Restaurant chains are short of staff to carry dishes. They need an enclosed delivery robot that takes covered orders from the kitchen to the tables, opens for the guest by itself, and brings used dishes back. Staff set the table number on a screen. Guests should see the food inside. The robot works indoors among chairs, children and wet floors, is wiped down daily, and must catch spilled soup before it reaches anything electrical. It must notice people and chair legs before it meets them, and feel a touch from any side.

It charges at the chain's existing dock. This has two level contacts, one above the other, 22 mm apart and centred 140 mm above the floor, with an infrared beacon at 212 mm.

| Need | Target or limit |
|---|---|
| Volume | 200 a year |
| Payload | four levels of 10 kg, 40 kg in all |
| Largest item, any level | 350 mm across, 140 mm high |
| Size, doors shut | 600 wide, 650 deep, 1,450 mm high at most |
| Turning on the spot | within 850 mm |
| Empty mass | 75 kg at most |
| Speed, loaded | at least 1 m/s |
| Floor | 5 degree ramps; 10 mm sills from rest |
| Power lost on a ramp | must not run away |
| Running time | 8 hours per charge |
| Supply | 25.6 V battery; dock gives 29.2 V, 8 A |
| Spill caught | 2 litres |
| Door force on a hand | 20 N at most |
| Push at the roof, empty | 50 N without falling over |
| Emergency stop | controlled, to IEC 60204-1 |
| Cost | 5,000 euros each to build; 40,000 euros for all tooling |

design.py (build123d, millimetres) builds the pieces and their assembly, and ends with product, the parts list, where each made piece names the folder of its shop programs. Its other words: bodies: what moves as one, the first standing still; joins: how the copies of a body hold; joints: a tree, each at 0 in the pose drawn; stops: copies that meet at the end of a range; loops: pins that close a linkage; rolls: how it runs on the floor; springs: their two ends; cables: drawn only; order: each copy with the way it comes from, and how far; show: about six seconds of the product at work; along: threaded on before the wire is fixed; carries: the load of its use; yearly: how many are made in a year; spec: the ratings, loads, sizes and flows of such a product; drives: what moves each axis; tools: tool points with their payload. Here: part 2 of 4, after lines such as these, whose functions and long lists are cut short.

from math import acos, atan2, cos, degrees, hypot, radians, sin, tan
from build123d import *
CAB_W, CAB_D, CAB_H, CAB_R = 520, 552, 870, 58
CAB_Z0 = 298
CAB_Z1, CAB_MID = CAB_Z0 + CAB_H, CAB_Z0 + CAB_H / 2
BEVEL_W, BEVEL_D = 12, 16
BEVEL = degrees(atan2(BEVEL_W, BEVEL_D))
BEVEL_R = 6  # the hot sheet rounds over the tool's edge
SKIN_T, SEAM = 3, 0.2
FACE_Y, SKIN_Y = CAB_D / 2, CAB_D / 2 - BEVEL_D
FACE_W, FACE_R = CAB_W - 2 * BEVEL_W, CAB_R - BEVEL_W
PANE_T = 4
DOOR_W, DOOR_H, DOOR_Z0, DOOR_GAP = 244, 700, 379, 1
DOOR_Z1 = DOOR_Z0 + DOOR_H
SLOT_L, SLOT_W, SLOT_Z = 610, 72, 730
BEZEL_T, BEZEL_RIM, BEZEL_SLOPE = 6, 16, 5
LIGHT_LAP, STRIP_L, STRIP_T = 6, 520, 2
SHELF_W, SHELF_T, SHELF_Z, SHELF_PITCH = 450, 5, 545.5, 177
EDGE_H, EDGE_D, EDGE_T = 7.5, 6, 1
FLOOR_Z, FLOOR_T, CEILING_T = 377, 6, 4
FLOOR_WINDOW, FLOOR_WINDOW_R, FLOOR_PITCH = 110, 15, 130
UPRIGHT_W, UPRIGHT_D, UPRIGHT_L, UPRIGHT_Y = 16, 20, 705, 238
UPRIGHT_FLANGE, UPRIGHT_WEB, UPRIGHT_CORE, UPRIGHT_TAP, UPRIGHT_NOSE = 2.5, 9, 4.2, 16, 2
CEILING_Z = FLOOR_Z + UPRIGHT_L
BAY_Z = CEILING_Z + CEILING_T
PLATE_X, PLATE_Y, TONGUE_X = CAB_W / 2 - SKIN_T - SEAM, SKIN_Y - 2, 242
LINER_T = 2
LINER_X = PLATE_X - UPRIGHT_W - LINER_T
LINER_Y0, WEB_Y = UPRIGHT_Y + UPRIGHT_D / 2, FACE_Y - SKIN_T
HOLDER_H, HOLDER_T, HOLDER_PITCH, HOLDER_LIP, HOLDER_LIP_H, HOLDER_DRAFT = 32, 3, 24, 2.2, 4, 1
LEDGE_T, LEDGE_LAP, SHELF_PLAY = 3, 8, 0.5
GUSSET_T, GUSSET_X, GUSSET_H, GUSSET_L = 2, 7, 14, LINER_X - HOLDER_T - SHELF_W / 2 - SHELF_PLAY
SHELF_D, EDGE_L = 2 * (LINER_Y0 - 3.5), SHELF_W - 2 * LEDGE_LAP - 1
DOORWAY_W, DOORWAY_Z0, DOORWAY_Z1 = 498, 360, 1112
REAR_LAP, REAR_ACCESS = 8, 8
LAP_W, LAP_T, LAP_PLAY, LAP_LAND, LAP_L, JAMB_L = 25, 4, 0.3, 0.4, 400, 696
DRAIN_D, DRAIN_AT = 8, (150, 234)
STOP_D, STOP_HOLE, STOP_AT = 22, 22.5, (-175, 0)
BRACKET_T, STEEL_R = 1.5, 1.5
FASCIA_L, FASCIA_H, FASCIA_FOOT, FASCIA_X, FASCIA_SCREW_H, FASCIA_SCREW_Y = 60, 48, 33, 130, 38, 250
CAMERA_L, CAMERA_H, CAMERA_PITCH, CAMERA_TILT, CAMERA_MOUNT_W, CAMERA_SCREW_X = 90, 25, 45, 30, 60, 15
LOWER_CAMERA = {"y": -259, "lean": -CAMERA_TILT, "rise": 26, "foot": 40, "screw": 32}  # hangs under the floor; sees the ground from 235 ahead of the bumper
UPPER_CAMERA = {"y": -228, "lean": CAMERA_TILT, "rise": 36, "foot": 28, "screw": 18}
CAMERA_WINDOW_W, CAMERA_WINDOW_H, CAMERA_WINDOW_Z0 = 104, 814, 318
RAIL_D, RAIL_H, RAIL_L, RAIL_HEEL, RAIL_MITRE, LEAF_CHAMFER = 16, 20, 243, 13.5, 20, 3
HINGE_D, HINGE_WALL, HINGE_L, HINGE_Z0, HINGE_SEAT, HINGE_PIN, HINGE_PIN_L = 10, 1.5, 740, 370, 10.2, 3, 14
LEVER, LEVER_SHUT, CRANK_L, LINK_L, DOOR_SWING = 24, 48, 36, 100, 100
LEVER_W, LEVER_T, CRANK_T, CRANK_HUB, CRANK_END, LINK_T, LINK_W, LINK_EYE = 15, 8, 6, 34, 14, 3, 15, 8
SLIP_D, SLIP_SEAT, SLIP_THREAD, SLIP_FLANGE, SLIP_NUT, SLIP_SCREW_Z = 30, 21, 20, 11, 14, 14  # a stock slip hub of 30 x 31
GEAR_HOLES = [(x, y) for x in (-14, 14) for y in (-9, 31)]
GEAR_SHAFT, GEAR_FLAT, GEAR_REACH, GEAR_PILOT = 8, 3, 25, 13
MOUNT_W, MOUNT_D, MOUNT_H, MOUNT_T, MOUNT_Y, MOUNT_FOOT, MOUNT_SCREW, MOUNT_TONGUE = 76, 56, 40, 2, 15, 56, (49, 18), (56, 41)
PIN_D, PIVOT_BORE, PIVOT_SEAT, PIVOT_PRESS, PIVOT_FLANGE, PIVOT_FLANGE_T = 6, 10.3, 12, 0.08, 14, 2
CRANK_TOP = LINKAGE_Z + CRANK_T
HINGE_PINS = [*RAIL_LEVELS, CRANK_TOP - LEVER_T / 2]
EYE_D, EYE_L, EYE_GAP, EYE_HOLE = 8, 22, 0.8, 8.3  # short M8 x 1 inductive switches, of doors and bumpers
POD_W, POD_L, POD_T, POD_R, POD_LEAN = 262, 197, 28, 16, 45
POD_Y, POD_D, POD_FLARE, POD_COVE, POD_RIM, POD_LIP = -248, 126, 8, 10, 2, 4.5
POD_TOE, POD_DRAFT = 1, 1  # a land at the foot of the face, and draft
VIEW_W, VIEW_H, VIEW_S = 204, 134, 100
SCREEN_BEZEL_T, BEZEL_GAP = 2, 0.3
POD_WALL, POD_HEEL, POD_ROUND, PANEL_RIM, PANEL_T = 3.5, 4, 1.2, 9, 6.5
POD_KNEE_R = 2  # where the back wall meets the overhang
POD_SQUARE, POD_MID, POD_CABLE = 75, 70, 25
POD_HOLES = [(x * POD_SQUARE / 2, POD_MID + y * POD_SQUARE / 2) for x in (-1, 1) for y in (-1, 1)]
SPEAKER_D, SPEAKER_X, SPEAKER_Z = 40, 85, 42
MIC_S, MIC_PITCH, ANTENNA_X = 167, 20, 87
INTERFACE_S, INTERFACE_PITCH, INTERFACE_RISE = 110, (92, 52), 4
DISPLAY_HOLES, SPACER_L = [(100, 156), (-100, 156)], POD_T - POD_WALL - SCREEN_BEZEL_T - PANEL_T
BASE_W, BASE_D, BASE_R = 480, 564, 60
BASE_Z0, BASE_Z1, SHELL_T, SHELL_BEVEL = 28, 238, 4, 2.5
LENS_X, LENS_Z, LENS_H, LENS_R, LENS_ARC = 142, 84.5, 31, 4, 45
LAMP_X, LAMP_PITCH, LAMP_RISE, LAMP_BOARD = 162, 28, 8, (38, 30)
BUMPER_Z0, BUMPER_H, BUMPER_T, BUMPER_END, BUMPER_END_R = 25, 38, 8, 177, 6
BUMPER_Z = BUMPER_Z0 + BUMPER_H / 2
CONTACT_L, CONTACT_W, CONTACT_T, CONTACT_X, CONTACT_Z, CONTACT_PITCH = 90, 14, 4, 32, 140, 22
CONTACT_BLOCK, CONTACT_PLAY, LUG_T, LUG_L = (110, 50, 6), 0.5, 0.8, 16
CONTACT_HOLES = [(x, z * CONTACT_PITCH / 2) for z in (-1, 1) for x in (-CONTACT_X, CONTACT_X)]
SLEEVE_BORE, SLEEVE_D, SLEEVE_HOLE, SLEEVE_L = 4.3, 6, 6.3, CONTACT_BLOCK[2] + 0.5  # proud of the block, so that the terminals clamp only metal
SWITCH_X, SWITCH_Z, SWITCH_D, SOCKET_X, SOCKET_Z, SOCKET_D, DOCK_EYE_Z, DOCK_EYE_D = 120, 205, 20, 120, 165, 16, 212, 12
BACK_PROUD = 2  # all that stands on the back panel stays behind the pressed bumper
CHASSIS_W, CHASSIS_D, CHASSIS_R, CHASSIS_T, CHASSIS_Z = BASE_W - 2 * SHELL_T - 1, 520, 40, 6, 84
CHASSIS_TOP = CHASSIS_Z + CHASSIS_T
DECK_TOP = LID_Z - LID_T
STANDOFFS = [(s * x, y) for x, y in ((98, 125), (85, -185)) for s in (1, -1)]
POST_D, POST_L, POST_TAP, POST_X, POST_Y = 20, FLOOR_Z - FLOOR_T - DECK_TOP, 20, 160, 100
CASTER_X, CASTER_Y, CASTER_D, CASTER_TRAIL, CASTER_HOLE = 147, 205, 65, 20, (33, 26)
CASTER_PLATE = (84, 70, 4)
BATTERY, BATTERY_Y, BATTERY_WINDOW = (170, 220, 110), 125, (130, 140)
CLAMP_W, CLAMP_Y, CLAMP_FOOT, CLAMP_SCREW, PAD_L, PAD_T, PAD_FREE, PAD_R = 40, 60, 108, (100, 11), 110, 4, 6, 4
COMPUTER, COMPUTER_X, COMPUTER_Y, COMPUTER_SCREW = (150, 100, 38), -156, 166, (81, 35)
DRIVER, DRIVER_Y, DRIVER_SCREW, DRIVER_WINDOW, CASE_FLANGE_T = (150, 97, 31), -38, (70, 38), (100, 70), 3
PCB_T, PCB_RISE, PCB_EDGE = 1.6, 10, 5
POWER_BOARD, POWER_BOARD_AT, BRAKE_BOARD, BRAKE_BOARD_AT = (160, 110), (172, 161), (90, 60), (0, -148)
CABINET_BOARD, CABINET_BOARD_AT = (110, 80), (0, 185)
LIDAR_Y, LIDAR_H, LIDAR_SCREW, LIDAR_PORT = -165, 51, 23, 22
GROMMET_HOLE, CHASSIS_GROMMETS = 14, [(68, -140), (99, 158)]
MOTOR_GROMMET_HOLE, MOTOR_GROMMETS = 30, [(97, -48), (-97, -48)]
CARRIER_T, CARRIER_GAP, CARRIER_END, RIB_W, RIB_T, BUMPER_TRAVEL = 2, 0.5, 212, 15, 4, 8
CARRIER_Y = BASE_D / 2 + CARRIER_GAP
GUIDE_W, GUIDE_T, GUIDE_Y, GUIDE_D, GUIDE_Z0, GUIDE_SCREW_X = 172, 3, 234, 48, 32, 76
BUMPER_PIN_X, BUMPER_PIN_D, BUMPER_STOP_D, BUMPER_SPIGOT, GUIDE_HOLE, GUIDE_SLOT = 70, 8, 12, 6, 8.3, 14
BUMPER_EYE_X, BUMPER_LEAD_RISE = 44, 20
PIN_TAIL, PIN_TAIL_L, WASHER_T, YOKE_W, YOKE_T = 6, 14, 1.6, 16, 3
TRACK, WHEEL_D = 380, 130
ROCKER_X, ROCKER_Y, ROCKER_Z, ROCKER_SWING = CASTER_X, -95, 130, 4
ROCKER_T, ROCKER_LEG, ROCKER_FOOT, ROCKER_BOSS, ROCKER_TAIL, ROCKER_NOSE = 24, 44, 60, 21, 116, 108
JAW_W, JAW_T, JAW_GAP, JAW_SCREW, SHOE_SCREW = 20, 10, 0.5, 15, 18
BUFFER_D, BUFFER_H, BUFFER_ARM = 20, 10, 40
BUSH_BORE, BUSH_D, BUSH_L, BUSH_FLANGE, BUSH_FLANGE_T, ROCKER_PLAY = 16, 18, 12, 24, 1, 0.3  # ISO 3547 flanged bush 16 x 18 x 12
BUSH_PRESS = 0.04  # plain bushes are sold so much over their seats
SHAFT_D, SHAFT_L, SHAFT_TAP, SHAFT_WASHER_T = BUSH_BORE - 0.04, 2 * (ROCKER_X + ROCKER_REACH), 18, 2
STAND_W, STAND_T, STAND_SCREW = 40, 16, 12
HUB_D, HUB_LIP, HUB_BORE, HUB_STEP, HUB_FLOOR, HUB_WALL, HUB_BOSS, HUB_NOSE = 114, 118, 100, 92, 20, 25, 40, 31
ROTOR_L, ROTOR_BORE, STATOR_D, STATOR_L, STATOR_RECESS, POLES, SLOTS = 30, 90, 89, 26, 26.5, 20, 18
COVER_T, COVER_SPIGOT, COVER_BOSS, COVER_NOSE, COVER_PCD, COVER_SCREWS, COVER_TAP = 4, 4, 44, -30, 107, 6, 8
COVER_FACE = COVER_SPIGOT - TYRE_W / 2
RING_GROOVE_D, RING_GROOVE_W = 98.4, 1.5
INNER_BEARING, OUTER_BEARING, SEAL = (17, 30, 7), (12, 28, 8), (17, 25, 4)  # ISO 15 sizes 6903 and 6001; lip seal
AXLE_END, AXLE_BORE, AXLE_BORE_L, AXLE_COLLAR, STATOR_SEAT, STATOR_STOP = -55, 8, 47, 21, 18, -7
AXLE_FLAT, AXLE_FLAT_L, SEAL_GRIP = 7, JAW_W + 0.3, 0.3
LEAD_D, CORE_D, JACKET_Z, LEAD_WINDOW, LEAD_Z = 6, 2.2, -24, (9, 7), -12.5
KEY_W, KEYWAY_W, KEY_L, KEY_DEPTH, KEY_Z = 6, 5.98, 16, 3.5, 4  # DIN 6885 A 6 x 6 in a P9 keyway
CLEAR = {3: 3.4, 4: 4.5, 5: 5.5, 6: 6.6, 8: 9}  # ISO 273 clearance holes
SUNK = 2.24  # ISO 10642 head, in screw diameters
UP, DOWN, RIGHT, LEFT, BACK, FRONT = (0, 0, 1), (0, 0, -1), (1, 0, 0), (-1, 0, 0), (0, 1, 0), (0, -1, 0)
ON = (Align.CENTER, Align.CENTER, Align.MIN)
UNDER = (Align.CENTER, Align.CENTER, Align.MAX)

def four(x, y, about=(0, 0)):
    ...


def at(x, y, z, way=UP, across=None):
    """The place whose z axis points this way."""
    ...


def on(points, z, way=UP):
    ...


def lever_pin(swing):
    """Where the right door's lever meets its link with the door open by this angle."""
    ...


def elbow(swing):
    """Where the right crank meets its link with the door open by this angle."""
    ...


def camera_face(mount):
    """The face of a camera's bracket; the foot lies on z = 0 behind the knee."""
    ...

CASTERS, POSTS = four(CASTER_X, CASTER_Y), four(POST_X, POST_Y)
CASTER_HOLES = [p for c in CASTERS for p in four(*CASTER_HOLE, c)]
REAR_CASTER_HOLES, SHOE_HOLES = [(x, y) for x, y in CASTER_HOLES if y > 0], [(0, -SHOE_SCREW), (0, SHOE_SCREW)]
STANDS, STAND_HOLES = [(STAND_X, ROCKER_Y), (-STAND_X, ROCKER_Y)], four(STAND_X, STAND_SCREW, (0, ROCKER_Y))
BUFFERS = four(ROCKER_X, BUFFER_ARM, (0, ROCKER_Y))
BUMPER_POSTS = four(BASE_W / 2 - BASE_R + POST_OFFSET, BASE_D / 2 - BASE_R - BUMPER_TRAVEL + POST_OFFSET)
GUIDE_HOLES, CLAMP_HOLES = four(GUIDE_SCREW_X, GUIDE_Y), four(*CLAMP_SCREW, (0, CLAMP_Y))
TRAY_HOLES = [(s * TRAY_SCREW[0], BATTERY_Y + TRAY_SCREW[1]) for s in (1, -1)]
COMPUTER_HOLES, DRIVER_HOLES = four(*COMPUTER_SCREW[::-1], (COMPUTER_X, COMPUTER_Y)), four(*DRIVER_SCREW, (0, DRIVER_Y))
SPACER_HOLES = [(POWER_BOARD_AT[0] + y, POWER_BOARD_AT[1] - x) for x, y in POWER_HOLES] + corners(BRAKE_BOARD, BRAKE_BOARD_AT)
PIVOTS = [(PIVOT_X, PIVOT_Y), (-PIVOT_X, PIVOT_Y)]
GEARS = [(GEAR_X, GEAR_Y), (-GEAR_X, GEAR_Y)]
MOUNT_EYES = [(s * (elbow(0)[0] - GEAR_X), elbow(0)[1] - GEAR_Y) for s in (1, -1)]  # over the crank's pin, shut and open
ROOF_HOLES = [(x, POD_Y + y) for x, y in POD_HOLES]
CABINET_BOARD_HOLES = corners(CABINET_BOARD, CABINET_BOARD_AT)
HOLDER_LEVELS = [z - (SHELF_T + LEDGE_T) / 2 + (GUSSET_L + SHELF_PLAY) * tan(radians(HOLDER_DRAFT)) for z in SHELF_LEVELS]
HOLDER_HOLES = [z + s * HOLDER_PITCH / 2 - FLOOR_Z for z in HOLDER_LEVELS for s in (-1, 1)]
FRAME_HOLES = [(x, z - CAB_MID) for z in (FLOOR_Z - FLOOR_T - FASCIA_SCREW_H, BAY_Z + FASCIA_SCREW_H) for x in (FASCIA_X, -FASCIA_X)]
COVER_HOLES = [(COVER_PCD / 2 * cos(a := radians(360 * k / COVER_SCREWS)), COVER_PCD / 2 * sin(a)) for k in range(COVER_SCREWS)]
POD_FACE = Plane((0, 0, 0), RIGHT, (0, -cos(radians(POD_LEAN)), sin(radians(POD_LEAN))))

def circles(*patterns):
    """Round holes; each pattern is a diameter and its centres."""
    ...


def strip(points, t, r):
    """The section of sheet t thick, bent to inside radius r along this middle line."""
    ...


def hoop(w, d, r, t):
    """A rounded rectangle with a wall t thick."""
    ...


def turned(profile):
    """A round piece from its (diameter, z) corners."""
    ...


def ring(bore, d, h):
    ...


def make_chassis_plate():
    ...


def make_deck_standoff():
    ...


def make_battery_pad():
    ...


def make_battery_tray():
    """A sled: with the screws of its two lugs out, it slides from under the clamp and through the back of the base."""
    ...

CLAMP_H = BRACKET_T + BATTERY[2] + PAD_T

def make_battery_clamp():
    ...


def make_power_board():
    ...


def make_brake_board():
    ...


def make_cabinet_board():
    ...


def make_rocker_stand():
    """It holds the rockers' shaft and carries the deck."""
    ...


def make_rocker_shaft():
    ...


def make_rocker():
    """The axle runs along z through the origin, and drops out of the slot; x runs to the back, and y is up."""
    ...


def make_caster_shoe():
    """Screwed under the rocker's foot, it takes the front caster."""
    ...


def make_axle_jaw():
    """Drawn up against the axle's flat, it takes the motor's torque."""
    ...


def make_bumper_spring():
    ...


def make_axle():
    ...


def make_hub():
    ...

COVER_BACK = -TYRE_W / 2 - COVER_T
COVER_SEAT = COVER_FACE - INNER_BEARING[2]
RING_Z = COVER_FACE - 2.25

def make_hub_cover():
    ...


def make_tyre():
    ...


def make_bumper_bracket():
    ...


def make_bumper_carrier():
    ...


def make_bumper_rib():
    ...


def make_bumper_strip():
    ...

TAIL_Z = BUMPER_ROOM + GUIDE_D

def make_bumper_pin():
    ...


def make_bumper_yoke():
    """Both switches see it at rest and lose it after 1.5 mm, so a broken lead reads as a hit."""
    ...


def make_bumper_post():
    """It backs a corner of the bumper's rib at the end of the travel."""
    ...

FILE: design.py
def make_upright():
    hollow, groove = UPRIGHT_W - 2 * UPRIGHT_FLANGE, LAP_T + LAP_PLAY
    with BuildPart() as upright:
        with BuildSketch() as section:
            with Locations((0, -UPRIGHT_NOSE / 2)):
                Rectangle(UPRIGHT_W, UPRIGHT_D + UPRIGHT_NOSE)
            with Locations((0, UPRIGHT_D / 2)):
                RectangleRounded(hollow, UPRIGHT_D - UPRIGHT_WEB, 2, mode=Mode.SUBTRACT)
            with Locations((0, -UPRIGHT_D / 2 - UPRIGHT_NOSE)), GridLocations(hollow - groove, 1, 2, 1):  # the outer one takes a jamb strip
                RectangleRounded(groove, UPRIGHT_D + 2 * UPRIGHT_NOSE - UPRIGHT_WEB, 0.5, mode=Mode.SUBTRACT)
            fillet([v for v in section.vertices() if abs(v.Y) > UPRIGHT_D / 2 - 0.1], 0.5)
            Circle(UPRIGHT_CORE / 2, mode=Mode.SUBTRACT)
        extrude(amount=UPRIGHT_L)
        with Locations(Plane.XY.offset(UPRIGHT_L), Plane((0, 0, 0), RIGHT, DOWN)):
            Hole(2.5, UPRIGHT_TAP)
        with Locations(*[Plane((0, 0, z), UP, RIGHT) for z in HOLDER_HOLES]):
            Hole(1.5)
    return upright.part


def make_liner():
    """x runs from front to back, y up from the floor."""
    with BuildPart() as liner:
        with BuildSketch():
            with Locations((-LINER_Y0, 0.25)):
                Rectangle(LINER_Y0 + WEB_Y - 0.5, UPRIGHT_L - 0.5, align=Align.MIN)
            with Locations((0, SLOT_Z - FLOOR_Z)):
                SlotOverall(SLOT_L, SLOT_W, rotation=90, mode=Mode.SUBTRACT)
            circles((CLEAR[3], [(s * UPRIGHT_Y, z) for s in (1, -1) for z in HOLDER_HOLES]))
        extrude(amount=LINER_T / 2, both=True)
    return liner.part


def make_shelf_holder():
    """The glass lies loose on the ledge, between the gussets and behind a low lip. Either side may be up."""
    reach, tip = GUSSET_L + SHELF_PLAY + LEDGE_LAP, HOLDER_T + GUSSET_L
    with BuildPart() as holder:
        with BuildSketch(Plane.XY.offset(HOLDER_T)):
            with GridLocations(2 * GUSSET_X, 1, 2, 1):
                Rectangle(GUSSET_T, 2 * GUSSET_H)
        extrude(amount=GUSSET_L, taper=HOLDER_DRAFT)
        with BuildSketch(Plane.YZ):
            Polygon((-GUSSET_H, HOLDER_T), (GUSSET_H, HOLDER_T), (LEDGE_T / 2 + SHELF_T, tip), (-LEDGE_T / 2 - SHELF_T, tip), align=None)
        extrude(amount=UPRIGHT_D, both=True, mode=Mode.INTERSECT)
        with BuildSketch():
            RectangleRounded(UPRIGHT_D, HOLDER_H, 3)
            circles((CLEAR[3], [(0, HOLDER_PITCH / 2), (0, -HOLDER_PITCH / 2)]))
        extrude(amount=HOLDER_T)
        with BuildSketch(Plane.XY.offset(HOLDER_T)):
            Rectangle(UPRIGHT_D, LEDGE_T)
            with Locations(((UPRIGHT_D - HOLDER_LIP) / 2, 0)):
                Rectangle(HOLDER_LIP, LEDGE_T + 2 * HOLDER_LIP_H)
        extrude(amount=reach, taper=HOLDER_DRAFT)
    return holder.part


def make_shelf_edge():
    """A channel that guards the front edge of the glass; its back lies on z = 0."""
    with BuildPart() as edge:
        with BuildSketch(Plane.YZ):
            Rectangle(EDGE_H, EDGE_D, align=(Align.CENTER, Align.MIN))
            with Locations((0, EDGE_T)):
                Rectangle(EDGE_H - 2 * EDGE_T, EDGE_D, align=(Align.CENTER, Align.MIN), mode=Mode.SUBTRACT)
        extrude(amount=EDGE_L / 2, both=True)
    return edge.part


def make_fascia_bracket():
    """Stands on z = 0 with its face on y = 0."""
    t = BRACKET_T
    with BuildPart() as bracket:
        with BuildSketch(Plane.YZ):
            add(strip([(t / 2, FASCIA_H), (t / 2, t / 2), (FASCIA_FOOT, t / 2)], t, STEEL_R))
        extrude(amount=FASCIA_L / 2, both=True)
        with Locations(Plane((0, 0, FASCIA_SCREW_H), RIGHT, FRONT)):  # for an M3 clinch nut
            Hole(2.1, t)
        with Locations((0, WEB_Y - FASCIA_SCREW_Y)):  # for an M4 clinch nut
            Hole(2.7)
    return bracket.part


def camera_bracket(mount):
    t, lean, reach = BRACKET_T, radians(mount["lean"]), mount["rise"] + CAMERA_H / 2
    knee = t / 2 * (1 / cos(lean) - tan(lean))
    with BuildPart() as bracket:
        with BuildSketch(Plane.YZ):
            add(strip([(knee - reach * sin(lean), t / 2 + reach * cos(lean)), (knee, t / 2), (mount["foot"], t / 2)], t, STEEL_R))
        extrude(amount=CAMERA_MOUNT_W / 2, both=True)
        with Locations((CAMERA_SCREW_X, mount["screw"], t), (-CAMERA_SCREW_X, mount["screw"], t)):
            Hole(CLEAR[4] / 2, t)
        with Locations(camera_face(mount)):
            Hole(7, 2 * t)
            with GridLocations(CAMERA_PITCH, 1, 2, 1):
                Hole(CLEAR[3] / 2, 2 * t)
    return bracket.part


def make_camera_bracket():
    return camera_bracket(UPPER_CAMERA)


def make_lower_camera_bracket():
    return camera_bracket(LOWER_CAMERA)


# ---------------------------------------------------------------- cabinet covers

def make_cabinet_skin():
    """Built about the middle of the cabinet."""
    with BuildPart() as skin:
        with BuildSketch(Plane.XZ):
            add(hoop(CAB_W, CAB_H, CAB_R, SKIN_T))
            with Locations((0, -CAB_H / 2)):  # cemented butt seam
                Rectangle(SEAM, 4 * SKIN_T, mode=Mode.SUBTRACT)
        extrude(amount=SKIN_Y - SEAM, both=True)
        with BuildSketch(Plane.YZ):
            with Locations((0, SLOT_Z - CAB_MID)):
                SlotOverall(SLOT_L, SLOT_W, rotation=90)
        extrude(amount=CAB_W, both=True, mode=Mode.SUBTRACT)
        with BuildSketch(Plane.XY.offset(CAB_H / 2)):  # under and behind the screen pod
            with Locations(STOP_AT):
                Circle(STOP_HOLE / 2)
            with Locations(*ROOF_HOLES):
                Circle(CLEAR[4] / 2)
            with Locations((0, POD_Y + POD_MID)):
                Circle(POD_CABLE / 2)
        extrude(amount=-SKIN_T, mode=Mode.SUBTRACT)
        with BuildSketch(Plane.XY.offset(-CAB_H / 2)):  # posts, a hand's way to the three plugs, and drains outside the waist
            with Locations(*POSTS):
                Circle(POST_D / 2 + 1)
            with Locations((FLOOR_PITCH / 2, 0)):
                RectangleRounded(FLOOR_WINDOW, FLOOR_WINDOW, FLOOR_WINDOW_R)
            with Locations(*four(*DRAIN_AT)):
                Circle(DRAIN_D / 2)
        extrude(amount=SKIN_T, mode=Mode.SUBTRACT)
    return skin.part


def frame_form(wall):
    """A bevelled end of the cabinet as a solid, this far under its outer face; z runs outward from the skin's edge."""
    inset = wall / cos(radians(BEVEL))
    with BuildPart(mode=Mode.PRIVATE) as form:
        with BuildSketch() as rim:
            RectangleRounded(CAB_W - 2 * inset, CAB_H - 2 * inset, CAB_R - inset)
        extrude(rim.sketch, amount=BEVEL_D - wall, taper=BEVEL)
        fillet(form.faces().sort_by(Axis.Z)[-1].edges(), BEVEL_R - wall)
    return form.part


def doorway():
    with BuildSketch(mode=Mode.PRIVATE) as opening:
        with Locations((0, (DOORWAY_Z0 + DOORWAY_Z1) / 2 - CAB_MID)):
            RectangleRounded(DOORWAY_W, DOORWAY_Z1 - DOORWAY_Z0, 4)
        with Locations((0, CAMERA_WINDOW_Z0 + CAMERA_WINDOW_H / 2 - CAB_MID)):  # for the two cameras
            RectangleRounded(CAMERA_WINDOW_W, CAMERA_WINDOW_H, 4)
    return opening.sketch


def rear_window():
    with BuildSketch(mode=Mode.PRIVATE) as opening:
        with Locations((0, DOOR_Z0 + DOOR_H / 2 - CAB_MID)):
            RectangleRounded(2 * (DOOR_W + DOOR_GAP - REAR_LAP), DOOR_H - 2 * REAR_LAP, 4)
    return opening.sketch


def end_frame(opening):
    with BuildPart() as frame:
        add(frame_form(0))
        add(frame_form(SKIN_T), mode=Mode.SUBTRACT)
        extrude(opening, amount=BEVEL_D, mode=Mode.SUBTRACT)
        with Locations(*[(x, y, BEVEL_D) for x, y in FRAME_HOLES]):  # behind the black bands
            CounterSinkHole(CLEAR[3] / 2, 3 * SUNK / 2, counter_sink_angle=90)
    return frame.part


def make_front_frame():
    return end_frame(doorway())


def make_rear_frame():
    return end_frame(rear_window())


def lap_strip(length):
    """Its bevel, which starts at y = 0, is cemented inside a frame; its back lies on z = 0."""
    tip = (LAP_T - LAP_LAND) / tan(radians(BEVEL))
    with BuildPart() as lap:
        with BuildSketch(Plane.YZ):
            Polygon((0, 0), (tip - LAP_W, 0), (tip - LAP_W, -LAP_T), (tip, -LAP_T), (tip, LAP_LAND - LAP_T), align=None)
        extrude(amount=length / 2, both=True)
    return lap.part


def make_jamb_strip():
    """It stiffens the frame beside a door, and slides into the groove of the upright."""
    return lap_strip(JAMB_L)


def make_frame_lap():
    """It carries the edge of the skin's roof or belly."""
    return lap_strip(LAP_L)


def black_band(height, access=None):
    with BuildPart() as band:
        with BuildSketch() as outline:
            Rectangle(FACE_W, height, align=(Align.CENTER, Align.MIN))
            fillet(outline.vertices().group_by(Axis.Y)[-1], FACE_R)
            if access:
                circles((REAR_ACCESS, [(FASCIA_X, access), (-FASCIA_X, access)]))
        extrude(amount=PANE_T)
    return band.part


UPPER_EDGE, LOWER_EDGE = DOOR_Z1 + DOOR_GAP, DOOR_Z0 - DOOR_GAP
UPPER_BAND, LOWER_BAND = CAB_Z1 - BEVEL_W - UPPER_EDGE, LOWER_EDGE - CAB_Z0 - BEVEL_W


def make_upper_band():
    return black_band(UPPER_BAND)


def make_lower_band():
    return black_band(LOWER_BAND)


def make_rear_upper_band():
    return black_band(UPPER_BAND, CAB_MID + FRAME_HOLES[-1][1] - UPPER_EDGE)


def make_rear_lower_band():
    return black_band(LOWER_BAND, LOWER_EDGE - CAB_MID - FRAME_HOLES[0][1])


def make_door_leaf():
    with BuildPart() as leaf:
        with BuildSketch() as outline:
            Rectangle(DOOR_W, DOOR_H)
            fillet(outline.vertices().group_by(Axis.X)[0], 1.5)
        extrude(amount=PANE_T)
        chamfer(leaf.faces().sort_by(Axis.Z)[-1].edges().sort_by(Axis.X)[-1], LEAF_CHAMFER)  # the heel passes close by the frame
    return leaf.part


def make_rear_pane():
    with BuildPart() as pane:
        with BuildSketch():
            RectangleRounded(2 * (DOOR_W + DOOR_GAP), DOOR_H, 1.5)
        extrude(amount=PANE_T)
    return pane.part


def make_light_bezel():
    with BuildPart() as bezel:
        with BuildSketch():
            SlotOverall(SLOT_L + 2 * BEZEL_RIM, SLOT_W + 2 * BEZEL_RIM)
            SlotOverall(SLOT_L - 2 * BEZEL_SLOPE, SLOT_W - 2 * BEZEL_SLOPE, mode=Mode.SUBTRACT)
        extrude(amount=BEZEL_T)
        chamfer(bezel.faces().sort_by(Axis.Z)[-1].inner_wires()[0].edges(), BEZEL_SLOPE)
    return bezel.part


def make_light_pane():
    with BuildPart() as light:
        with BuildSketch():
            SlotOverall(SLOT_L + 2 * LIGHT_LAP, SLOT_W + 2 * LIGHT_LAP)
        extrude(amount=PANE_T / 2, both=True)
    return light.part


# ---------------------------------------------------------------- door drive

def make_door_rail():
    """The pivot is at the origin, and the rail runs toward -x."""
    y, toe, slant = RAIL_D / 2, RAIL_HEEL - RAIL_L, RAIL_D / 2 * tan(radians(RAIL_MITRE))
    with BuildPart() as rail:
        with BuildSketch():
            Polygon((toe, -y), (RAIL_HEEL - slant, -y), (RAIL_HEEL + slant, y), (toe, y), align=None)
            circles((HINGE_SEAT, [(0, 0)]))
        extrude(amount=RAIL_H / 2, both=True)
        with Locations(Plane.XZ):
            Hole(HINGE_PIN / 2)
    return rail.part


def make_hinge_tube():
    """Pinned to both rails and to the lever, it holds the foot of the door as shut as its head."""
    with BuildPart() as tube:
        add(ring(HINGE_D - 2 * HINGE_WALL, HINGE_D, HINGE_L))
        with Locations(*[at(0, 0, z - HINGE_Z0, FRONT) for z in HINGE_PINS]):
            Hole(HINGE_PIN / 2)
    return tube.part


LEVER_PIN_WAY = (sin(radians(LEVER_SHUT)), cos(radians(LEVER_SHUT)), 0)


def make_door_lever():
    with BuildPart() as lever:
        with BuildSketch():
            with Locations((LEVER / 2, 0)):
                SlotCenterToCenter(LEVER, LEVER_W)
            circles((HINGE_SEAT, [(0, 0)]), (5, [(LEVER, 0)]))
        extrude(amount=LEVER_T / 2, both=True)
        with Locations(at(0, 0, 0, LEVER_PIN_WAY, UP)):
            Hole(HINGE_PIN / 2)
    return lever.part


def make_motor_bracket():
    """A bridge over the crank; the gearmotor stands on it, and the two door switches hang in its tongue."""
    t, x, top = MOUNT_T, MOUNT_W / 2 - MOUNT_T / 2, MOUNT_H - MOUNT_T / 2
    with BuildPart() as bracket:
        with BuildSketch(Plane.XZ.offset(-MOUNT_Y)):
            add(strip([(-MOUNT_FOOT, t / 2), (-x, t / 2), (-x, top), (x, top), (x, t / 2), (MOUNT_FOOT, t / 2)], t, t))
        extrude(amount=MOUNT_D / 2, both=True)
        with BuildSketch(Plane.XY.offset(MOUNT_H)):
            RectangleRounded(*MOUNT_TONGUE, 5, align=(Align.CENTER, Align.MAX))
        extrude(amount=-t)
        for d, centres in ((GEAR_PILOT + 0.2, [(0, 0)]), (EYE_HOLE, MOUNT_EYES), (CLEAR[4], GEAR_HOLES + four(*MOUNT_SCREW, (0, MOUNT_Y)))):
            with Locations(*centres):
                Hole(d / 2)
    return bracket.part


def make_crank():
    with BuildPart() as crank:
        with BuildSketch():
            Circle(CRANK_HUB / 2)
            with Locations((CRANK_L / 2, 0)):
                SlotCenterToCenter(CRANK_L, CRANK_END)
            circles((SLIP_SEAT, [(0, 0)]), (5, [(CRANK_L, 0)]))
        extrude(amount=CRANK_T)
    return crank.part


def make_link():
    with BuildPart() as link:
        with BuildSketch():
            with Locations((LINK_L / 2, 0)):
                SlotCenterToCenter(LINK_L, LINK_W)
            circles((LINK_EYE, [(0, 0), (LINK_L, 0)]))
        extrude(amount=LINK_T)
    return link.part


# ---------------------------------------------------------------- screen pod

def pod_form(wall):
    """The screen's slab on its wedge, as a solid inside walls this thick; the foot of the face is at the origin."""
    with BuildPart(mode=Mode.PRIVATE) as form:
        with BuildSketch(POD_FACE) as face:
            add(pod_outline(wall, POD_TOE))
        extrude(face.sketch, amount=-POD_D, taper=POD_DRAFT)
        if not wall:
            with BuildSketch(Plane.XZ) as flare:
                Rectangle(POD_W + 2 * POD_FLARE, POD_COVE + 1, align=(Align.CENTER, Align.MIN))
                with Locations(*[(s * (POD_W / 2 + POD_FLARE), POD_COVE + 1) for s in (1, -1)]):
                    Circle(POD_COVE, mode=Mode.SUBTRACT)
            extrude(flare.sketch, amount=-POD_D)
            split(bisect_by=POD_FACE, keep=Keep.BOTTOM)
            split(bisect_by=Plane(POD_FACE.y_dir * POD_TOE, RIGHT, POD_FACE.y_dir), keep=Keep.TOP)
        with BuildSketch(Plane.YZ) as behind:
            back, knee = POD_D - wall, (POD_D - wall) * tan(radians(90 - POD_LEAN)) - (POD_T - wall) / sin(radians(POD_LEAN))
            heel = POD_HEEL - wall / 2  # the flat that takes the sprue
            Polygon((-POD_D, wall), (back - heel, wall), (back, wall + heel), (back, knee), (back + POD_D, knee + POD_D * tan(radians(90 - POD_LEAN))),
                    (3 * POD_D, -POD_D), (-POD_D, -POD_D), align=None)
            fillet(behind.vertices().sort_by_distance((back, knee))[0], POD_KNEE_R + wall)
        extrude(behind.sketch, amount=POD_W, both=True, mode=Mode.SUBTRACT)
        if wall:
            fillet([e for e in form.edges() if e.center().dot(POD_FACE.z_dir) < -1], POD_ROUND)
    return form.part


def pod_outline(inset, foot):
    """The face of the pod, this far inside its edge."""
    with BuildSketch(mode=Mode.PRIVATE) as outline:
        with Locations((0, foot)):
            Rectangle(POD_W - 2 * inset, POD_L - inset - foot, align=(Align.CENTER, Align.MIN))
        fillet(outline.vertices().group_by(Axis.Y)[-1], POD_R - inset)
    return outline.sketch


def pod_hollow():
    """The inside of the pod, with the rebate for the bezel."""
    with BuildPart(mode=Mode.PRIVATE) as hollow:
        add(pod_form(POD_WALL))
        with BuildSketch(POD_FACE) as rebate:
            add(pod_outline(POD_RIM, POD_LIP))
        extrude(rebate.sketch, amount=-SCREEN_BEZEL_T)
    return hollow.part


def pod_moulding():
    with BuildPart(mode=Mode.PRIVATE) as shell:
        add(pod_form(0))
        add(pod_hollow(), mode=Mode.SUBTRACT)
        with BuildSketch(Plane(Vector(0, POD_D, SPEAKER_Z) - POD_FACE.z_dir * 12, RIGHT, POD_FACE.z_dir)) as louvres:
            with GridLocations(2 * SPEAKER_X, 1, 2, 1), GridLocations(1, 5.5, 1, 3):
                SlotOverall(24, 3)
        extrude(louvres.sketch, amount=28, taper=POD_DRAFT, mode=Mode.SUBTRACT)
        with Locations(POD_FACE.offset(POD_WALL - POD_T)):
            with Locations((0, MIC_S)), GridLocations(MIC_PITCH, 1, 6, 1):
                Hole(1, POD_WALL)
            with Locations(*DISPLAY_HOLES):
                Hole(CLEAR[3] / 2, POD_WALL)
    return shell.part


def make_screen_pod():
    with BuildPart() as pod:
        add(pod_moulding())
        with Locations(Plane.XY.offset(POD_WALL)):
            with Locations(*POD_HOLES):
                Hole(CLEAR[4] / 2, POD_WALL)
            with Locations((0, POD_MID)):
                Hole(POD_CABLE / 2, POD_WALL)
    return pod.part


def make_screen_bezel():
    with BuildPart() as bezel:
        with BuildSketch():
            add(pod_outline(POD_RIM + BEZEL_GAP, POD_LIP + BEZEL_GAP))
            with Locations((0, VIEW_S)):
                Rectangle(VIEW_W, VIEW_H, mode=Mode.SUBTRACT)
        extrude(amount=-SCREEN_BEZEL_T)
    return bezel.part



def screw(d, length, head_d, head_h, key, dome=0.3):
    with BuildPart() as piece:
        Cylinder(head_d / 2, head_h, align=ON)
        fillet(piece.edges().sort_by(Axis.Z)[-1], dome)
        Cylinder(d / 2, length, align=UNDER)
        with BuildSketch(Plane.XY.offset(head_h)):
            RegularPolygon(key / 2, 6, major_radius=False)
        extrude(amount=-0.55 * head_h, mode=Mode.SUBTRACT)
    return piece.part


def cap_screw(d, length):
    return screw(d, length, {3: 5.5, 4: 7, 5: 8.5, 6: 10, 8: 13}[d], d, {3: 2.5, 4: 3, 5: 4, 6: 5, 8: 6}[d])


def button_screw(d, length):
    return screw(d, length, 1.9 * d, 0.55 * d, {3: 2, 4: 2.5, 5: 3}[d], 0.45 * d)


def sunk_screw(d, length):
    with BuildPart() as piece:
        add(turned([(0, -length), (d, -length), (d, -d * (SUNK - 1) / 2), (d * SUNK, 0), (0, 0)]))
        with BuildSketch():
            RegularPolygon({3: 2, 4: 2.5, 6: 4, 8: 5}[d] / 2, 6, major_radius=False)
        extrude(amount=-0.44 * d, mode=Mode.SUBTRACT)
    return piece.part


def set_screw(d, length):
    with BuildPart() as piece:
        Cylinder(d / 2, length, align=UNDER)
        with BuildSketch():
            RegularPolygon(d / 4, 6, major_radius=False)
        extrude(amount=-0.39 * length, mode=Mode.SUBTRACT)
    return piece.part


SHOULDER_THREAD, SHOULDER_HEAD = 9.5, 4.5


def shoulder_screw(shoulder):
    """Its shoulder stands on z = 0."""
    with BuildPart() as piece:
        with Locations((0, 0, shoulder)):
            add(screw(PIN_D - 0.05, shoulder, 10, SHOULDER_HEAD, 3))
        Cylinder(2.5, SHOULDER_THREAD, align=UNDER)
    return piece.part


def nut(d, flats, h):
    with BuildPart() as piece:
        with BuildSketch():
            RegularPolygon(flats / 2, 6, major_radius=False)
            Circle(d / 2, mode=Mode.SUBTRACT)
        extrude(amount=h)
    return piece.part


def clinch_nut(d, shank, body, h):
    return turned([(d, -0.9), (shank, -0.9), (shank, 0), (body, 0), (body, h), (d, h)])


def spacer(length):
    with BuildPart() as piece:
        with BuildSketch():
            RegularPolygon(2.75, 6, major_radius=False)
        extrude(amount=length)
        Hole(1.5, 6)
        with Locations((0, 0, length)):
            Cylinder(1.5, 4, align=ON)
    return piece.part


def rocker_bush():
    """The flange stands on z = 0."""
    low = BUSH_FLANGE_T - BUSH_L
    return turned([(BUSH_BORE, low), (BUSH_D + BUSH_PRESS, low), (BUSH_D + BUSH_PRESS, 0), (BUSH_FLANGE, 0), (BUSH_FLANGE, BUSH_FLANGE_T), (BUSH_BORE, BUSH_FLANGE_T)])


def buffer():
    return turned([(0, -CHASSIS_T), (6, -CHASSIS_T), (6, 0), (BUFFER_D, 0), (BUFFER_D, BUFFER_H), (0, BUFFER_H)])

def ring_terminal():
    with BuildPart() as lug:
        with BuildSketch():
            Circle(4)
            Rectangle(8, 4, align=(Align.MIN, Align.CENTER))
            Circle(2.15, mode=Mode.SUBTRACT)
        extrude(amount=LUG_T)
        with Locations(Plane((6, 0, 2.2), BACK, RIGHT)):
            Cylinder(2, LUG_L - 6, align=ON)
    return lug.part


def tie_mount():
    with BuildPart() as mount:
        Box(19, 19, 4.2, align=ON)
        with BuildSketch(Plane.XZ.offset(-1.8)):
            with Locations((0, LIGHT_X - LINER_X - LINER_T)):
                Circle(4.6)
                Circle(3.6, mode=Mode.SUBTRACT)
        extrude(amount=3.6)
    return mount.part


def lead_seal():
    return turned([(LEAD_D, -2), (11, -2), (11, 0), (AXLE_BORE + 0.6, 0), (AXLE_BORE + 0.6, 10), (LEAD_D, 10)])


def o_ring():
    with BuildPart() as seal:
        Torus(RING_GROOVE_D / 2 + 0.5, 0.5)
    return seal.part


def grommet(hole, plate):
    return turned([(hole - 4, -2), (hole, -2), (hole + 1.6, 0), (hole, 0), (hole, plate), (hole + 5, plate), (hole + 5, plate + 2), (hole - 4, plate + 2)])


def stator():
    with BuildPart() as core:
        with BuildSketch():
            Circle(STATOR_D / 2)
            with PolarLocations(35.5, SLOTS, start_angle=180 / SLOTS):
                Rectangle(15, 6.4, mode=Mode.SUBTRACT)
            with PolarLocations(STATOR_D / 2, SLOTS, start_angle=180 / SLOTS):
                Rectangle(6, 2, mode=Mode.SUBTRACT)
        extrude(amount=STATOR_L / 2, both=True)
        with PolarLocations(35.5, SLOTS):  # coils
            Box(12, 9.4, STATOR_L + 8)
        with Locations((0, 0, STATOR_STOP)):
            Cylinder(STATOR_RECESS, STATOR_L, align=UNDER, mode=Mode.SUBTRACT)
        Hole(STATOR_SEAT / 2)
        Box(STATOR_SEAT / 2 + 2.8, KEY_W, 2 * STATOR_L, align=(Align.MIN, Align.CENTER, Align.CENTER), mode=Mode.SUBTRACT)
    return core.part


def magnet_ring():
    with BuildPart() as rotor:
        with BuildSketch():
            Circle(HUB_BORE / 2 - 0.03)
            Circle(ROTOR_BORE / 2, mode=Mode.SUBTRACT)
            with PolarLocations(ROTOR_BORE / 2, POLES):
                Rectangle(5, 1.5, mode=Mode.SUBTRACT)
        extrude(amount=ROTOR_L / 2, both=True)
    return rotor.part


def encoder_head():
    with BuildPart() as head:
        with BuildSketch(Plane.XY.offset(COVER_FACE + 2.5)):
            Circle(25.5)
            Circle(13, mode=Mode.SUBTRACT)
            Rectangle(60, 60, align=(Align.MIN, Align.CENTER), mode=Mode.SUBTRACT)
        extrude(amount=PCB_T)
        with Locations((0, 0, STATOR_STOP)), PolarLocations(19.5, 3, start_angle=120, angular_range=180):
            Cylinder(4, STATOR_STOP - COVER_FACE - 3, align=UNDER)
    return head.part


def key():
    with BuildPart() as piece:
        with BuildSketch(Plane((STATOR_SEAT / 2 - KEY_DEPTH, 0, KEY_Z), UP, RIGHT)):
            SlotOverall(KEY_L, KEY_W)
        extrude(amount=KEY_W)
    return piece.part


RACE_Z = CHASSIS_Z - CASTER_PLATE[2] - 6


def caster_plate():
    with BuildPart() as plate:
        with BuildSketch(Plane.XY.offset(CHASSIS_Z)):
            RectangleRounded(*CASTER_PLATE[:2], 8)
            circles((CLEAR[6], four(*CASTER_HOLE)))
        extrude(amount=-CASTER_PLATE[2])
        with Locations((0, 0, RACE_Z)):
            Cylinder(25, 6, align=ON)
            Cylinder(5, 12, align=UNDER)
    return plate.part


def caster_fork():
    with BuildPart() as fork:
        with BuildSketch(Plane.YZ):
            Polygon((-20, RACE_Z - 6), (CASTER_TRAIL - 12, CASTER_D / 2), (CASTER_TRAIL + 12, CASTER_D / 2), (22, RACE_Z - 6), align=None)
            with Locations((CASTER_TRAIL, CASTER_D / 2)):
                Circle(12)
                Circle(4.03, mode=Mode.SUBTRACT)
        extrude(amount=6.8, both=True)
        with Locations((0, 0, RACE_Z)):
            Cylinder(25, 6, align=UNDER)
            Hole(5.03, 12)
    return fork.part


def caster_wheels():
    with BuildPart() as wheels:
        with Locations((0, 0, 16), (0, 0, -16)):
            Cylinder(CASTER_D / 2, 18)
        fillet(wheels.edges().filter_by(GeomType.CIRCLE), 3)
        Cylinder(4, 20)
    return wheels.part


def battery():
    with BuildPart() as pack:
        Box(*BATTERY, align=ON)
        fillet(pack.edges(), 5)
        with Locations(*[at(x, BATTERY[1] / 2, z, BACK) for x, z in BATTERY_PLUGS.values()]):
            Box(16, 9, 10, align=ON)
    return pack.part


BATTERY_PLUGS, PLUG_H = {"power": (60, 95), "gauge": (60, 80)}, 8
COMPUTER_PLUGS = {"supply": (-55, 30), "lidar": (-25, -30), "rear lidar": (20, -30), "data": (20, 30), "camera": (55, 10)}
DRIVER_PLUGS = {"supply": (45, 38), "right": (25, -33), "left": (-25, -33), "can": (52, 8)}


def cased_unit(size, screw, plugs):
    """A finned case that stands on its two screw flanges, with its sockets on top."""
    width = 2 * screw[0] - 12
    with BuildPart() as unit:
        with BuildSketch():
            Rectangle(2 * screw[0] + 10, size[1])
            circles((CLEAR[4], four(*screw)))
        extrude(amount=CASE_FLANGE_T)
        Box(width, size[1], size[2] - 6, align=ON)
        with GridLocations(1, 6, 1, 4):
            Box(width / 2, 2, size[2], align=ON)
        with Locations(*plugs.values()):
            Box(20, 14, size[2] - 6 + PLUG_H, align=ON)
        Box(width, size[1], CASE_FLANGE_T / 2, align=ON, mode=Mode.SUBTRACT)
    return unit.part


def lidar():
    with BuildPart() as unit:
        with BuildSketch():
            RectangleRounded(56, 56, 5)
        extrude(amount=20)
        Cylinder(25, LIDAR_H, align=ON)
        fillet(unit.edges().sort_by(Axis.Z)[-1], 2)
        Cylinder(8, 12, align=UNDER)
        with Locations(*four(LIDAR_SCREW, LIDAR_SCREW)):
            Hole(1.5, 8)
    return unit.part


def depth_camera():
    with BuildPart() as unit:
        with BuildSketch():
            RectangleRounded(CAMERA_L, CAMERA_H, 10)
        extrude(amount=CAMERA_H)
        Cylinder(5, 8, align=UNDER)
        with GridLocations(CAMERA_PITCH, 1, 2, 1):
            Hole(1.5, 6)
        with Locations((0, 0, CAMERA_H)), GridLocations(25, 1, 3, 1):
            Hole(4.5, 1)
    return unit.part


def panel_part(d, inside, head):
    """A threaded barrel through a panel at z = 0, under a head of (diameter, z) corners."""
    return turned([(0, -inside), (d, -inside), (d, 0), *head, (0, head[-1][1])])


def rocker_switch():
    barb = [(SWITCH_D - 2, -12), (SWITCH_D, -8), (SWITCH_D + 1, -SHELL_T - 0.1), (SWITCH_D, -SHELL_T - 0.1)]
    with BuildPart() as switch:
        add(turned([(0, -12), *barb, (SWITCH_D, 0), (23, 0), (23, 1.2), (16, 1.2), (14, BACK_PROUD), (0, BACK_PROUD)]))
        with GridLocations(7, 1, 2, 1):
            Box(0.8, 4.8, 17, align=UNDER)
    return switch.part


GEARBOX, GEAR_NOSE, GEAR_MOTOR = (40, 58, 36), 18, (31, 68)


def gearmotor_case():
    with BuildPart() as case:
        with Locations((0, GEARBOX[1] / 2 - GEAR_NOSE)):
            Box(*GEARBOX, align=ON)
        fillet(case.edges().filter_by(Axis.Z), 3)
        with Locations(Plane((0, GEARBOX[1] - GEAR_NOSE, GEARBOX[2] / 2), RIGHT, BACK)):
            Cylinder(GEAR_MOTOR[0] / 2, GEAR_MOTOR[1], align=ON)
        Cylinder(GEAR_PILOT / 2, 3, align=UNDER)
        Hole(GEAR_SHAFT / 2 + 0.02, 25)
        with Locations(*GEAR_HOLES):
            Hole(2, 8)
    return case.part


def gearmotor_shaft():
    with BuildPart() as shaft:
        with Locations((0, 0, -GEAR_REACH)):
            Cylinder(GEAR_SHAFT / 2 - 0.01, GEAR_REACH + 25, align=ON)
        with Locations((-GEAR_FLAT - 2, 0, -GEAR_REACH)):
            Box(4, GEAR_SHAFT, 20, align=ON, mode=Mode.SUBTRACT)
    return shaft.part


def slip_hub():
    """The crank lies on z = 0, between two friction linings."""
    seat, top = SLIP_SEAT - 0.04, CRANK_T + SLIP_FLANGE
    with BuildPart() as hub:
        add(turned([(GEAR_SHAFT, -SLIP_NUT), (SLIP_THREAD, -SLIP_NUT), (SLIP_THREAD, 0.5), (seat, 1), (seat, CRANK_T), (SLIP_D, CRANK_T), (SLIP_D, top), (GEAR_SHAFT, top)]))
        with Locations(Plane((-SLIP_D / 2, 0, SLIP_SCREW_Z), UP, LEFT)):
            Hole(2, SLIP_D / 2)
    return hub.part


def slip_nut():
    with BuildPart() as stack:
        add(nut(SLIP_THREAD, 27, SLIP_NUT / 2))
        with Locations((0, 0, SLIP_NUT / 2)):
            add(ring(SLIP_THREAD, SLIP_D, SLIP_NUT / 2))
    return stack.part


INTERFACE_HOLES = four(INTERFACE_PITCH[0] / 2, INTERFACE_PITCH[1] / 2, (0, INTERFACE_S))
INTERFACE_DEPTH = SCREEN_BEZEL_T + PANEL_T + INTERFACE_RISE


def display():
    with BuildPart() as unit:
        with Locations((0, VIEW_S, 0)):
            Box(VIEW_W - 0.6, VIEW_H - 0.6, SCREEN_BEZEL_T, align=UNDER)
        with Locations((0, VIEW_S, -SCREEN_BEZEL_T)):
            Box(VIEW_W + 2 * PANEL_RIM, VIEW_H + 2 * PANEL_RIM, PANEL_T, align=UNDER)
        with Locations(*[(x, y, -INTERFACE_DEPTH) for x, y in INTERFACE_HOLES]):
            Cylinder(3, INTERFACE_RISE, align=ON)
            Hole(1.5, 6)
        with Locations(*on(DISPLAY_HOLES, -SCREEN_BEZEL_T - PANEL_T, DOWN)):
            Hole(1.5, 5.5)
    return unit.part


def interface_board():
    with BuildPart() as board:
        with BuildSketch(Plane.XY.offset(-INTERFACE_DEPTH)):
            with Locations((0, INTERFACE_S)):
                RectangleRounded(INTERFACE_PITCH[0] + 8, INTERFACE_PITCH[1] + 8, 2)
            circles((3.2, INTERFACE_HOLES))
        extrude(amount=-PCB_T)
        with Locations((0, INTERFACE_S, -INTERFACE_DEPTH)):
            Box(30, 26, 7, align=UNDER)
            with Locations((0, -25), (0, 25)), GridLocations(18, 1, 4, 1):  # sockets
                Box(14, 8, 8, align=UNDER)
    return board.part


def slab(length, width, t, r=0.5):
    with BuildPart() as piece:
        with BuildSketch():
            RectangleRounded(length, width, r)
        extrude(amount=t)
    return piece.part


def speaker():
    return turned([(0, 3), (SPEAKER_D - 8, 0), (SPEAKER_D, 0), (SPEAKER_D, 4), (24, 9), (24, 16), (0, 16)])


# ---------------------------------------------------------------- places

def both(*places):
    """These places, and the same turned half round the robot's upright axis."""
    return [Rot(0, 0, turn) * p for turn in (0, 180) for p in places]


def heading(a, b):
    return Rot(0, 0, degrees(atan2(b[1] - a[1], b[0] - a[0])))


def lap_place(way, half, depth):
    """The place of a lap strip in the front frame, on the side that faces this way, and this deep under the cabinet's outside."""
    depth += LAP_PLAY / 2
    bevel = (depth - SKIN_T / cos(radians(BEVEL))) / tan(radians(BEVEL))
    return at(*(Vector(way) * (half - depth) + Vector(0, -SKIN_Y - bevel, CAB_MID)), way, tuple(Vector(FRONT).cross(Vector(way))))


SIDES = ((1, "right"), (-1, "left"))
WHEELS = both(at(TRACK / 2, 0, WHEEL_D / 2, RIGHT, DOWN))
JAWS = both(at(ROCKER_X, 0, WHEEL_D / 2 - AXLE_FLAT - JAW_T / 2, UP, BACK))
ROCKER_FACES = [at(s * ROCKER_X + j * ROCKER_T / 2, ROCKER_Y, ROCKER_Z, (j, 0, 0)) for s in (1, -1) for j in (1, -1)]
SHAFT_ENDS = [at(s * SHAFT_L / 2, ROCKER_Y, ROCKER_Z, (s, 0, 0)) for s in (1, -1)]
BUMPERS = both(Pos(0, 0, BUMPER_Z))
BUMPER_PINS = [b * at(s * BUMPER_PIN_X, -CARRIER_Y, 0, BACK) for b in BUMPERS for s in (1, -1)]
BUMPER_EYES = [b * at(s * BUMPER_EYE_X, -CARRIER_Y, 0, BACK) for b in BUMPERS for s in (1, -1)]
YOKE_Z = TAIL_Z + WASHER_T
POWER_AT, BRAKE_AT = Pos(*POWER_BOARD_AT, CHASSIS_TOP + PCB_RISE) * Rot(0, 0, -90), Pos(*BRAKE_BOARD_AT, CHASSIS_TOP + PCB_RISE)
COMPUTER_AT, DRIVER_AT = Pos(COMPUTER_X, COMPUTER_Y, CHASSIS_TOP) * Rot(0, 0, 90), Pos(0, DRIVER_Y, CHASSIS_TOP)
BATTERY_AT = Pos(0, BATTERY_Y, CHASSIS_TOP + BRACKET_T)
CABINET_AT = Pos(*CABINET_BOARD_AT, CEILING_Z + PCB_RISE)
LENSES = [Pos(0, 0, LENS_Z) * Rot(0, turn, 0) for turn in (0, 180)]
LAMPS = [at(s * LAMP_X, SHELL_T + LAMP_RISE + PCB_T - BASE_D / 2, LENS_Z, FRONT) for s in (1, -1)]
BACK_Y, BACK_IN = BASE_D / 2, BASE_D / 2 - SHELL_T
LUGS = [at(x, BACK_IN - SLEEVE_L - 3.2, CONTACT_Z + z, FRONT) for x, z in CONTACT_HOLES[1::2]]
UNDER_Z = FLOOR_Z - FLOOR_T
FASCIAS = both(*[Pos(s * FASCIA_X, -WEB_Y, z) * Rot(0, turn, 0) for z, turn in ((UNDER_Z, 180), (BAY_Z, 0)) for s in (1, -1)])
CAMERA_MOUNTS = [Pos(0, LOWER_CAMERA["y"], UNDER_Z) * Rot(0, 180, 0), Pos(0, UPPER_CAMERA["y"], BAY_Z)]
CAMERAS = [p * Location(camera_face(mount)) for p, mount in zip(CAMERA_MOUNTS, (LOWER_CAMERA, UPPER_CAMERA))]
FRAMES = both(at(0, -SKIN_Y, CAB_MID, FRONT))
JAMBS = [lap_place((s, 0, 0), CAB_W / 2, CAB_W / 2 - PLATE_X + UPRIGHT_FLANGE) for s in (1, -1)]
LAPS = both(*[lap_place(way, CAB_H / 2, SKIN_T) for way in (UP, DOWN)])
HOLDERS = [at(s * LINER_X, j * UPRIGHT_Y, z, (-s, 0, 0), (0, j, 0)) for j in (-1, 1) for s in (1, -1) for z in HOLDER_LEVELS]
LIGHT_X = LINER_X + LINER_T + BEZEL_T + PANE_T / 2
ELBOWS = [(s * elbow(0)[0], elbow(0)[1]) for s in (1, -1)]
LEVERS = [(s * lever_pin(0)[0], lever_pin(0)[1]) for s in (1, -1)]
CRANKS = [Pos(*g) * heading(g, e) for g, e in zip(GEARS, ELBOWS)]
LINKS = [Pos(*e, CRANK_TOP + 0.8) * heading(e, a) for e, a in zip(ELBOWS, LEVERS)]
HINGES = [[at(x, y, z, (0, 0, x), (x, 0, 0)) for z in HINGE_PINS] for x, y in PIVOTS]
DOOR_EYE_Z = CRANK_TOP + LINK_T + 1 + SHOULDER_HEAD + EYE_GAP
POD = Pos(0, POD_Y, CAB_Z1)
SCREEN = POD * Location(POD_FACE)
POD_IN = POD_D - POD_WALL

if __name__ == "__main__":
    def each(piece, places):
        return [place * piece for place in places]

    def in_wheels(piece, z=0):
        return each(piece, [w * Pos(0, 0, z) for w in WHEELS])

    m3x6, m4x6_button, m4x8, m4x8_button, m5x8_button = cap_screw(3, 6), button_screw(4, 6), cap_screw(4, 8), button_screw(4, 8), button_screw(5, 8)
    m6x16, m6x16_sunk, eye, eye_nut = cap_screw(6, 16), sunk_screw(6, 16), turned([(0, 0), (EYE_D, 0), (EYE_D, EYE_L), (0, EYE_L)]), nut(EYE_D, 13, 4)
    coupler, socket_nut = panel_part(SOCKET_D, 18, [(22, 0), (22, 3), (18, 3), (18, 26), (12, 34)]), nut(SOCKET_D, 24, 8)

    assembly = Compound(children=[
        Pos(0, 0, CHASSIS_Z) * make_chassis_plate(),  # Chassis plate-1
        *each(grommet(GROMMET_HOLE, CHASSIS_T), on(CHASSIS_GROMMETS, CHASSIS_Z)),  # Chassis grommet
        *each(grommet(MOTOR_GROMMET_HOLE, CHASSIS_T), on(MOTOR_GROMMETS, CHASSIS_Z)),  # Motor grommet
        *each(caster_plate(), on(CASTERS, 0)),  # Caster plate
        *each(caster_fork(), on(CASTERS, 0)),  # Caster fork
        *each(caster_wheels(), [at(x, y + CASTER_TRAIL, CASTER_D / 2, RIGHT) for x, y in CASTERS]),  # Caster wheels
        *each(cap_screw(6, 10), on(CASTER_HOLES, CHASSIS_Z - CASTER_PLATE[2], DOWN)),  # Caster screw
        *each(make_deck_standoff(), on(STANDOFFS, CHASSIS_TOP)),  # Deck standoff
        *each(m6x16, on(STANDOFFS, CHASSIS_Z, DOWN) + on(STANDOFFS, DECK_TOP)),  # Standoff screw
        *each(make_rocker_stand(), on(STANDS, CHASSIS_TOP)),  # Rocker stand
        *each(m6x16, on(STAND_HOLES, CHASSIS_Z, DOWN) + on(STANDS, DECK_TOP)),  # Stand screw
        at(0, ROCKER_Y, ROCKER_Z, RIGHT) * make_rocker_shaft(),  # Rocker shaft-1
        *each(set_screw(6, 12), [at(x, y - STAND_W / 2, ROCKER_Z, FRONT) for x, y in STANDS]),  # Shaft set screw
        *each(buffer(), on(BUFFERS, CHASSIS_TOP)),  # Rocker buffer
        *each(make_rocker(), [at(s * ROCKER_X, 0, WHEEL_D / 2, RIGHT) for s in (1, -1)]),  # Rocker
        *each(rocker_bush(), ROCKER_FACES),  # Rocker bush
        *each(ring(8.4, BUSH_FLANGE, SHAFT_WASHER_T), SHAFT_ENDS),  # Shaft washer
        *each(cap_screw(8, 16), [p * Pos(0, 0, SHAFT_WASHER_T) for p in SHAFT_ENDS]),  # Shaft screw
        *each(make_caster_shoe(), on(CASTERS[:2], CHASSIS_Z)),  # Caster shoe
        *each(m6x16_sunk, [c * p for c in on(CASTERS[:2], CHASSIS_Z) for p in on(SHOE_HOLES, 0, DOWN)]),  # Shoe screw
        *each(make_axle_jaw(), JAWS),  # Axle jaw
        *each(cap_screw(6, 20), [j * at(s * JAW_SCREW, 0, -JAW_T / 2, DOWN) for j in JAWS for s in (1, -1)]),  # Jaw screw
        *in_wheels(make_axle()),  # Axle
        *in_wheels(lead_seal(), AXLE_END),  # Lead seal
        *in_wheels(key()),  # Stator key
        *in_wheels(stator()),  # Stator
        *in_wheels(encoder_head()),  # Encoder head
        *in_wheels(ring(34, 48, 2), COVER_FACE),  # Encoder ring
        *in_wheels(magnet_ring()),  # Magnet ring
        *in_wheels(make_hub()),  # Hub
        *in_wheels(make_hub_cover()),  # Hub cover
        *in_wheels(make_tyre()),  # Tyre
        *in_wheels(ring(INNER_BEARING[0], 21.2, INNER_BEARING[2]), COVER_SEAT),  # Cover bearing inner ring
        *in_wheels(ring(21.3, *INNER_BEARING[1:]), COVER_SEAT),  # Cover bearing outer ring
        *in_wheels(ring(OUTER_BEARING[0], 17.1, OUTER_BEARING[2]), HUB_FLOOR),  # Hub bearing inner ring
        *in_wheels(ring(17.2, *OUTER_BEARING[1:]), HUB_FLOOR),  # Hub bearing outer ring
        *in_wheels(ring(SEAL[0] - SEAL_GRIP, *SEAL[1:]), COVER_NOSE),  # Shaft seal
        *in_wheels(o_ring(), RING_Z),  # Cover O-ring
        *each(cap_screw(3, 10), [w * p for w in WHEELS for p in on(COVER_HOLES, COVER_BACK, DOWN)]),  # Cover screw
        Pos(0, BATTERY_Y, CHASSIS_TOP) * make_battery_tray(),  # Battery tray-1
        BATTERY_AT * battery(),  # Battery-1
        *each(button_screw(5, 6), on(TRAY_HOLES, CHASSIS_TOP + BRACKET_T)),  # Battery tray screw
        Pos(0, CLAMP_Y, CHASSIS_TOP) * make_battery_clamp(),  # Battery clamp-1
        Pos(0, CLAMP_Y, CHASSIS_TOP + CLAMP_H) * make_battery_pad(),  # Battery pad-1
        *each(cap_screw(4, 6), on(CLAMP_HOLES, CHASSIS_TOP + BRACKET_T)),  # Clamp screw
        COMPUTER_AT * cased_unit(COMPUTER, COMPUTER_SCREW, COMPUTER_PLUGS),  # Navigation computer-1
        *each(m4x8, on(COMPUTER_HOLES, CHASSIS_TOP + CASE_FLANGE_T)),  # Computer screw
        DRIVER_AT * cased_unit(DRIVER, DRIVER_SCREW, DRIVER_PLUGS),  # Motor driver-1
        *each(m4x8, on(DRIVER_HOLES, CHASSIS_TOP + CASE_FLANGE_T)),  # Driver screw
        POWER_AT * make_power_board(),  # Power board-1
        BRAKE_AT * make_brake_board(),  # Brake board-1
        CABINET_AT * make_cabinet_board(),  # Cabinet board-1
        *each(spacer(PCB_RISE), on(SPACER_HOLES, CHASSIS_TOP + PCB_RISE, DOWN)),  # Board spacer
        *each(ring(3, 4.2, PCB_RISE), on(CABINET_BOARD_HOLES, CEILING_Z)),  # Board standoff
        *each(m3x6, on(SPACER_HOLES, CHASSIS_TOP + PCB_RISE + PCB_T) + on(CABINET_BOARD_HOLES, CEILING_Z + PCB_RISE + PCB_T)),  # Board screw
        *each(make_bumper_post(), on(BUMPER_POSTS, CHASSIS_Z)),  # Bumper post
        *each(m6x16_sunk, on(BUMPER_POSTS, CHASSIS_TOP)),  # Bumper post screw
        *each(make_bumper_bracket(), both(Pos(0, -GUIDE_Y, CHASSIS_Z))),  # Bumper bracket
        *each(m5x8_button, on(GUIDE_HOLES, CHASSIS_Z - GUIDE_T, DOWN)),  # Bumper bracket screw
        *each(eye, [p * Pos(0, 0, YOKE_Z - EYE_GAP - EYE_L) for p in BUMPER_EYES]),  # Bumper switch
        *each(eye_nut, [p * at(0, 0, TAIL_Z - GUIDE_T, DOWN) for p in BUMPER_EYES]),  # Bumper switch nut
        *each(grommet(GUIDE_HOLE, GUIDE_T), [Pos(0, 0, BUMPER_LEAD_RISE) * p * Pos(0, 0, TAIL_Z - GUIDE_T) for p in BUMPER_EYES]),  # Lead grommet
        *each(make_bumper_carrier(), BUMPERS),  # Bumper carrier
        *each(make_bumper_rib(), both(Pos(0, 0, BUMPER_Z0 + BUMPER_H - RIB_T))),  # Bumper rib
        *each(make_bumper_strip(), BUMPERS),  # Bumper strip
        *each(make_bumper_pin(), BUMPER_PINS),  # Bumper pin
        *each(make_bumper_spring(), BUMPER_PINS),  # Bumper spring
        *each(ring(6.4, 12, WASHER_T), [p * Pos(0, 0, TAIL_Z) for p in BUMPER_PINS]),  # Bumper washer
        *each(make_bumper_yoke(), [b * at(0, YOKE_Z - CARRIER_Y, 0, BACK) for b in BUMPERS]),  # Bumper yoke
        *each(nut(6, 10, 7), [p * Pos(0, 0, YOKE_Z + YOKE_T) for p in BUMPER_PINS]),  # Bumper nut
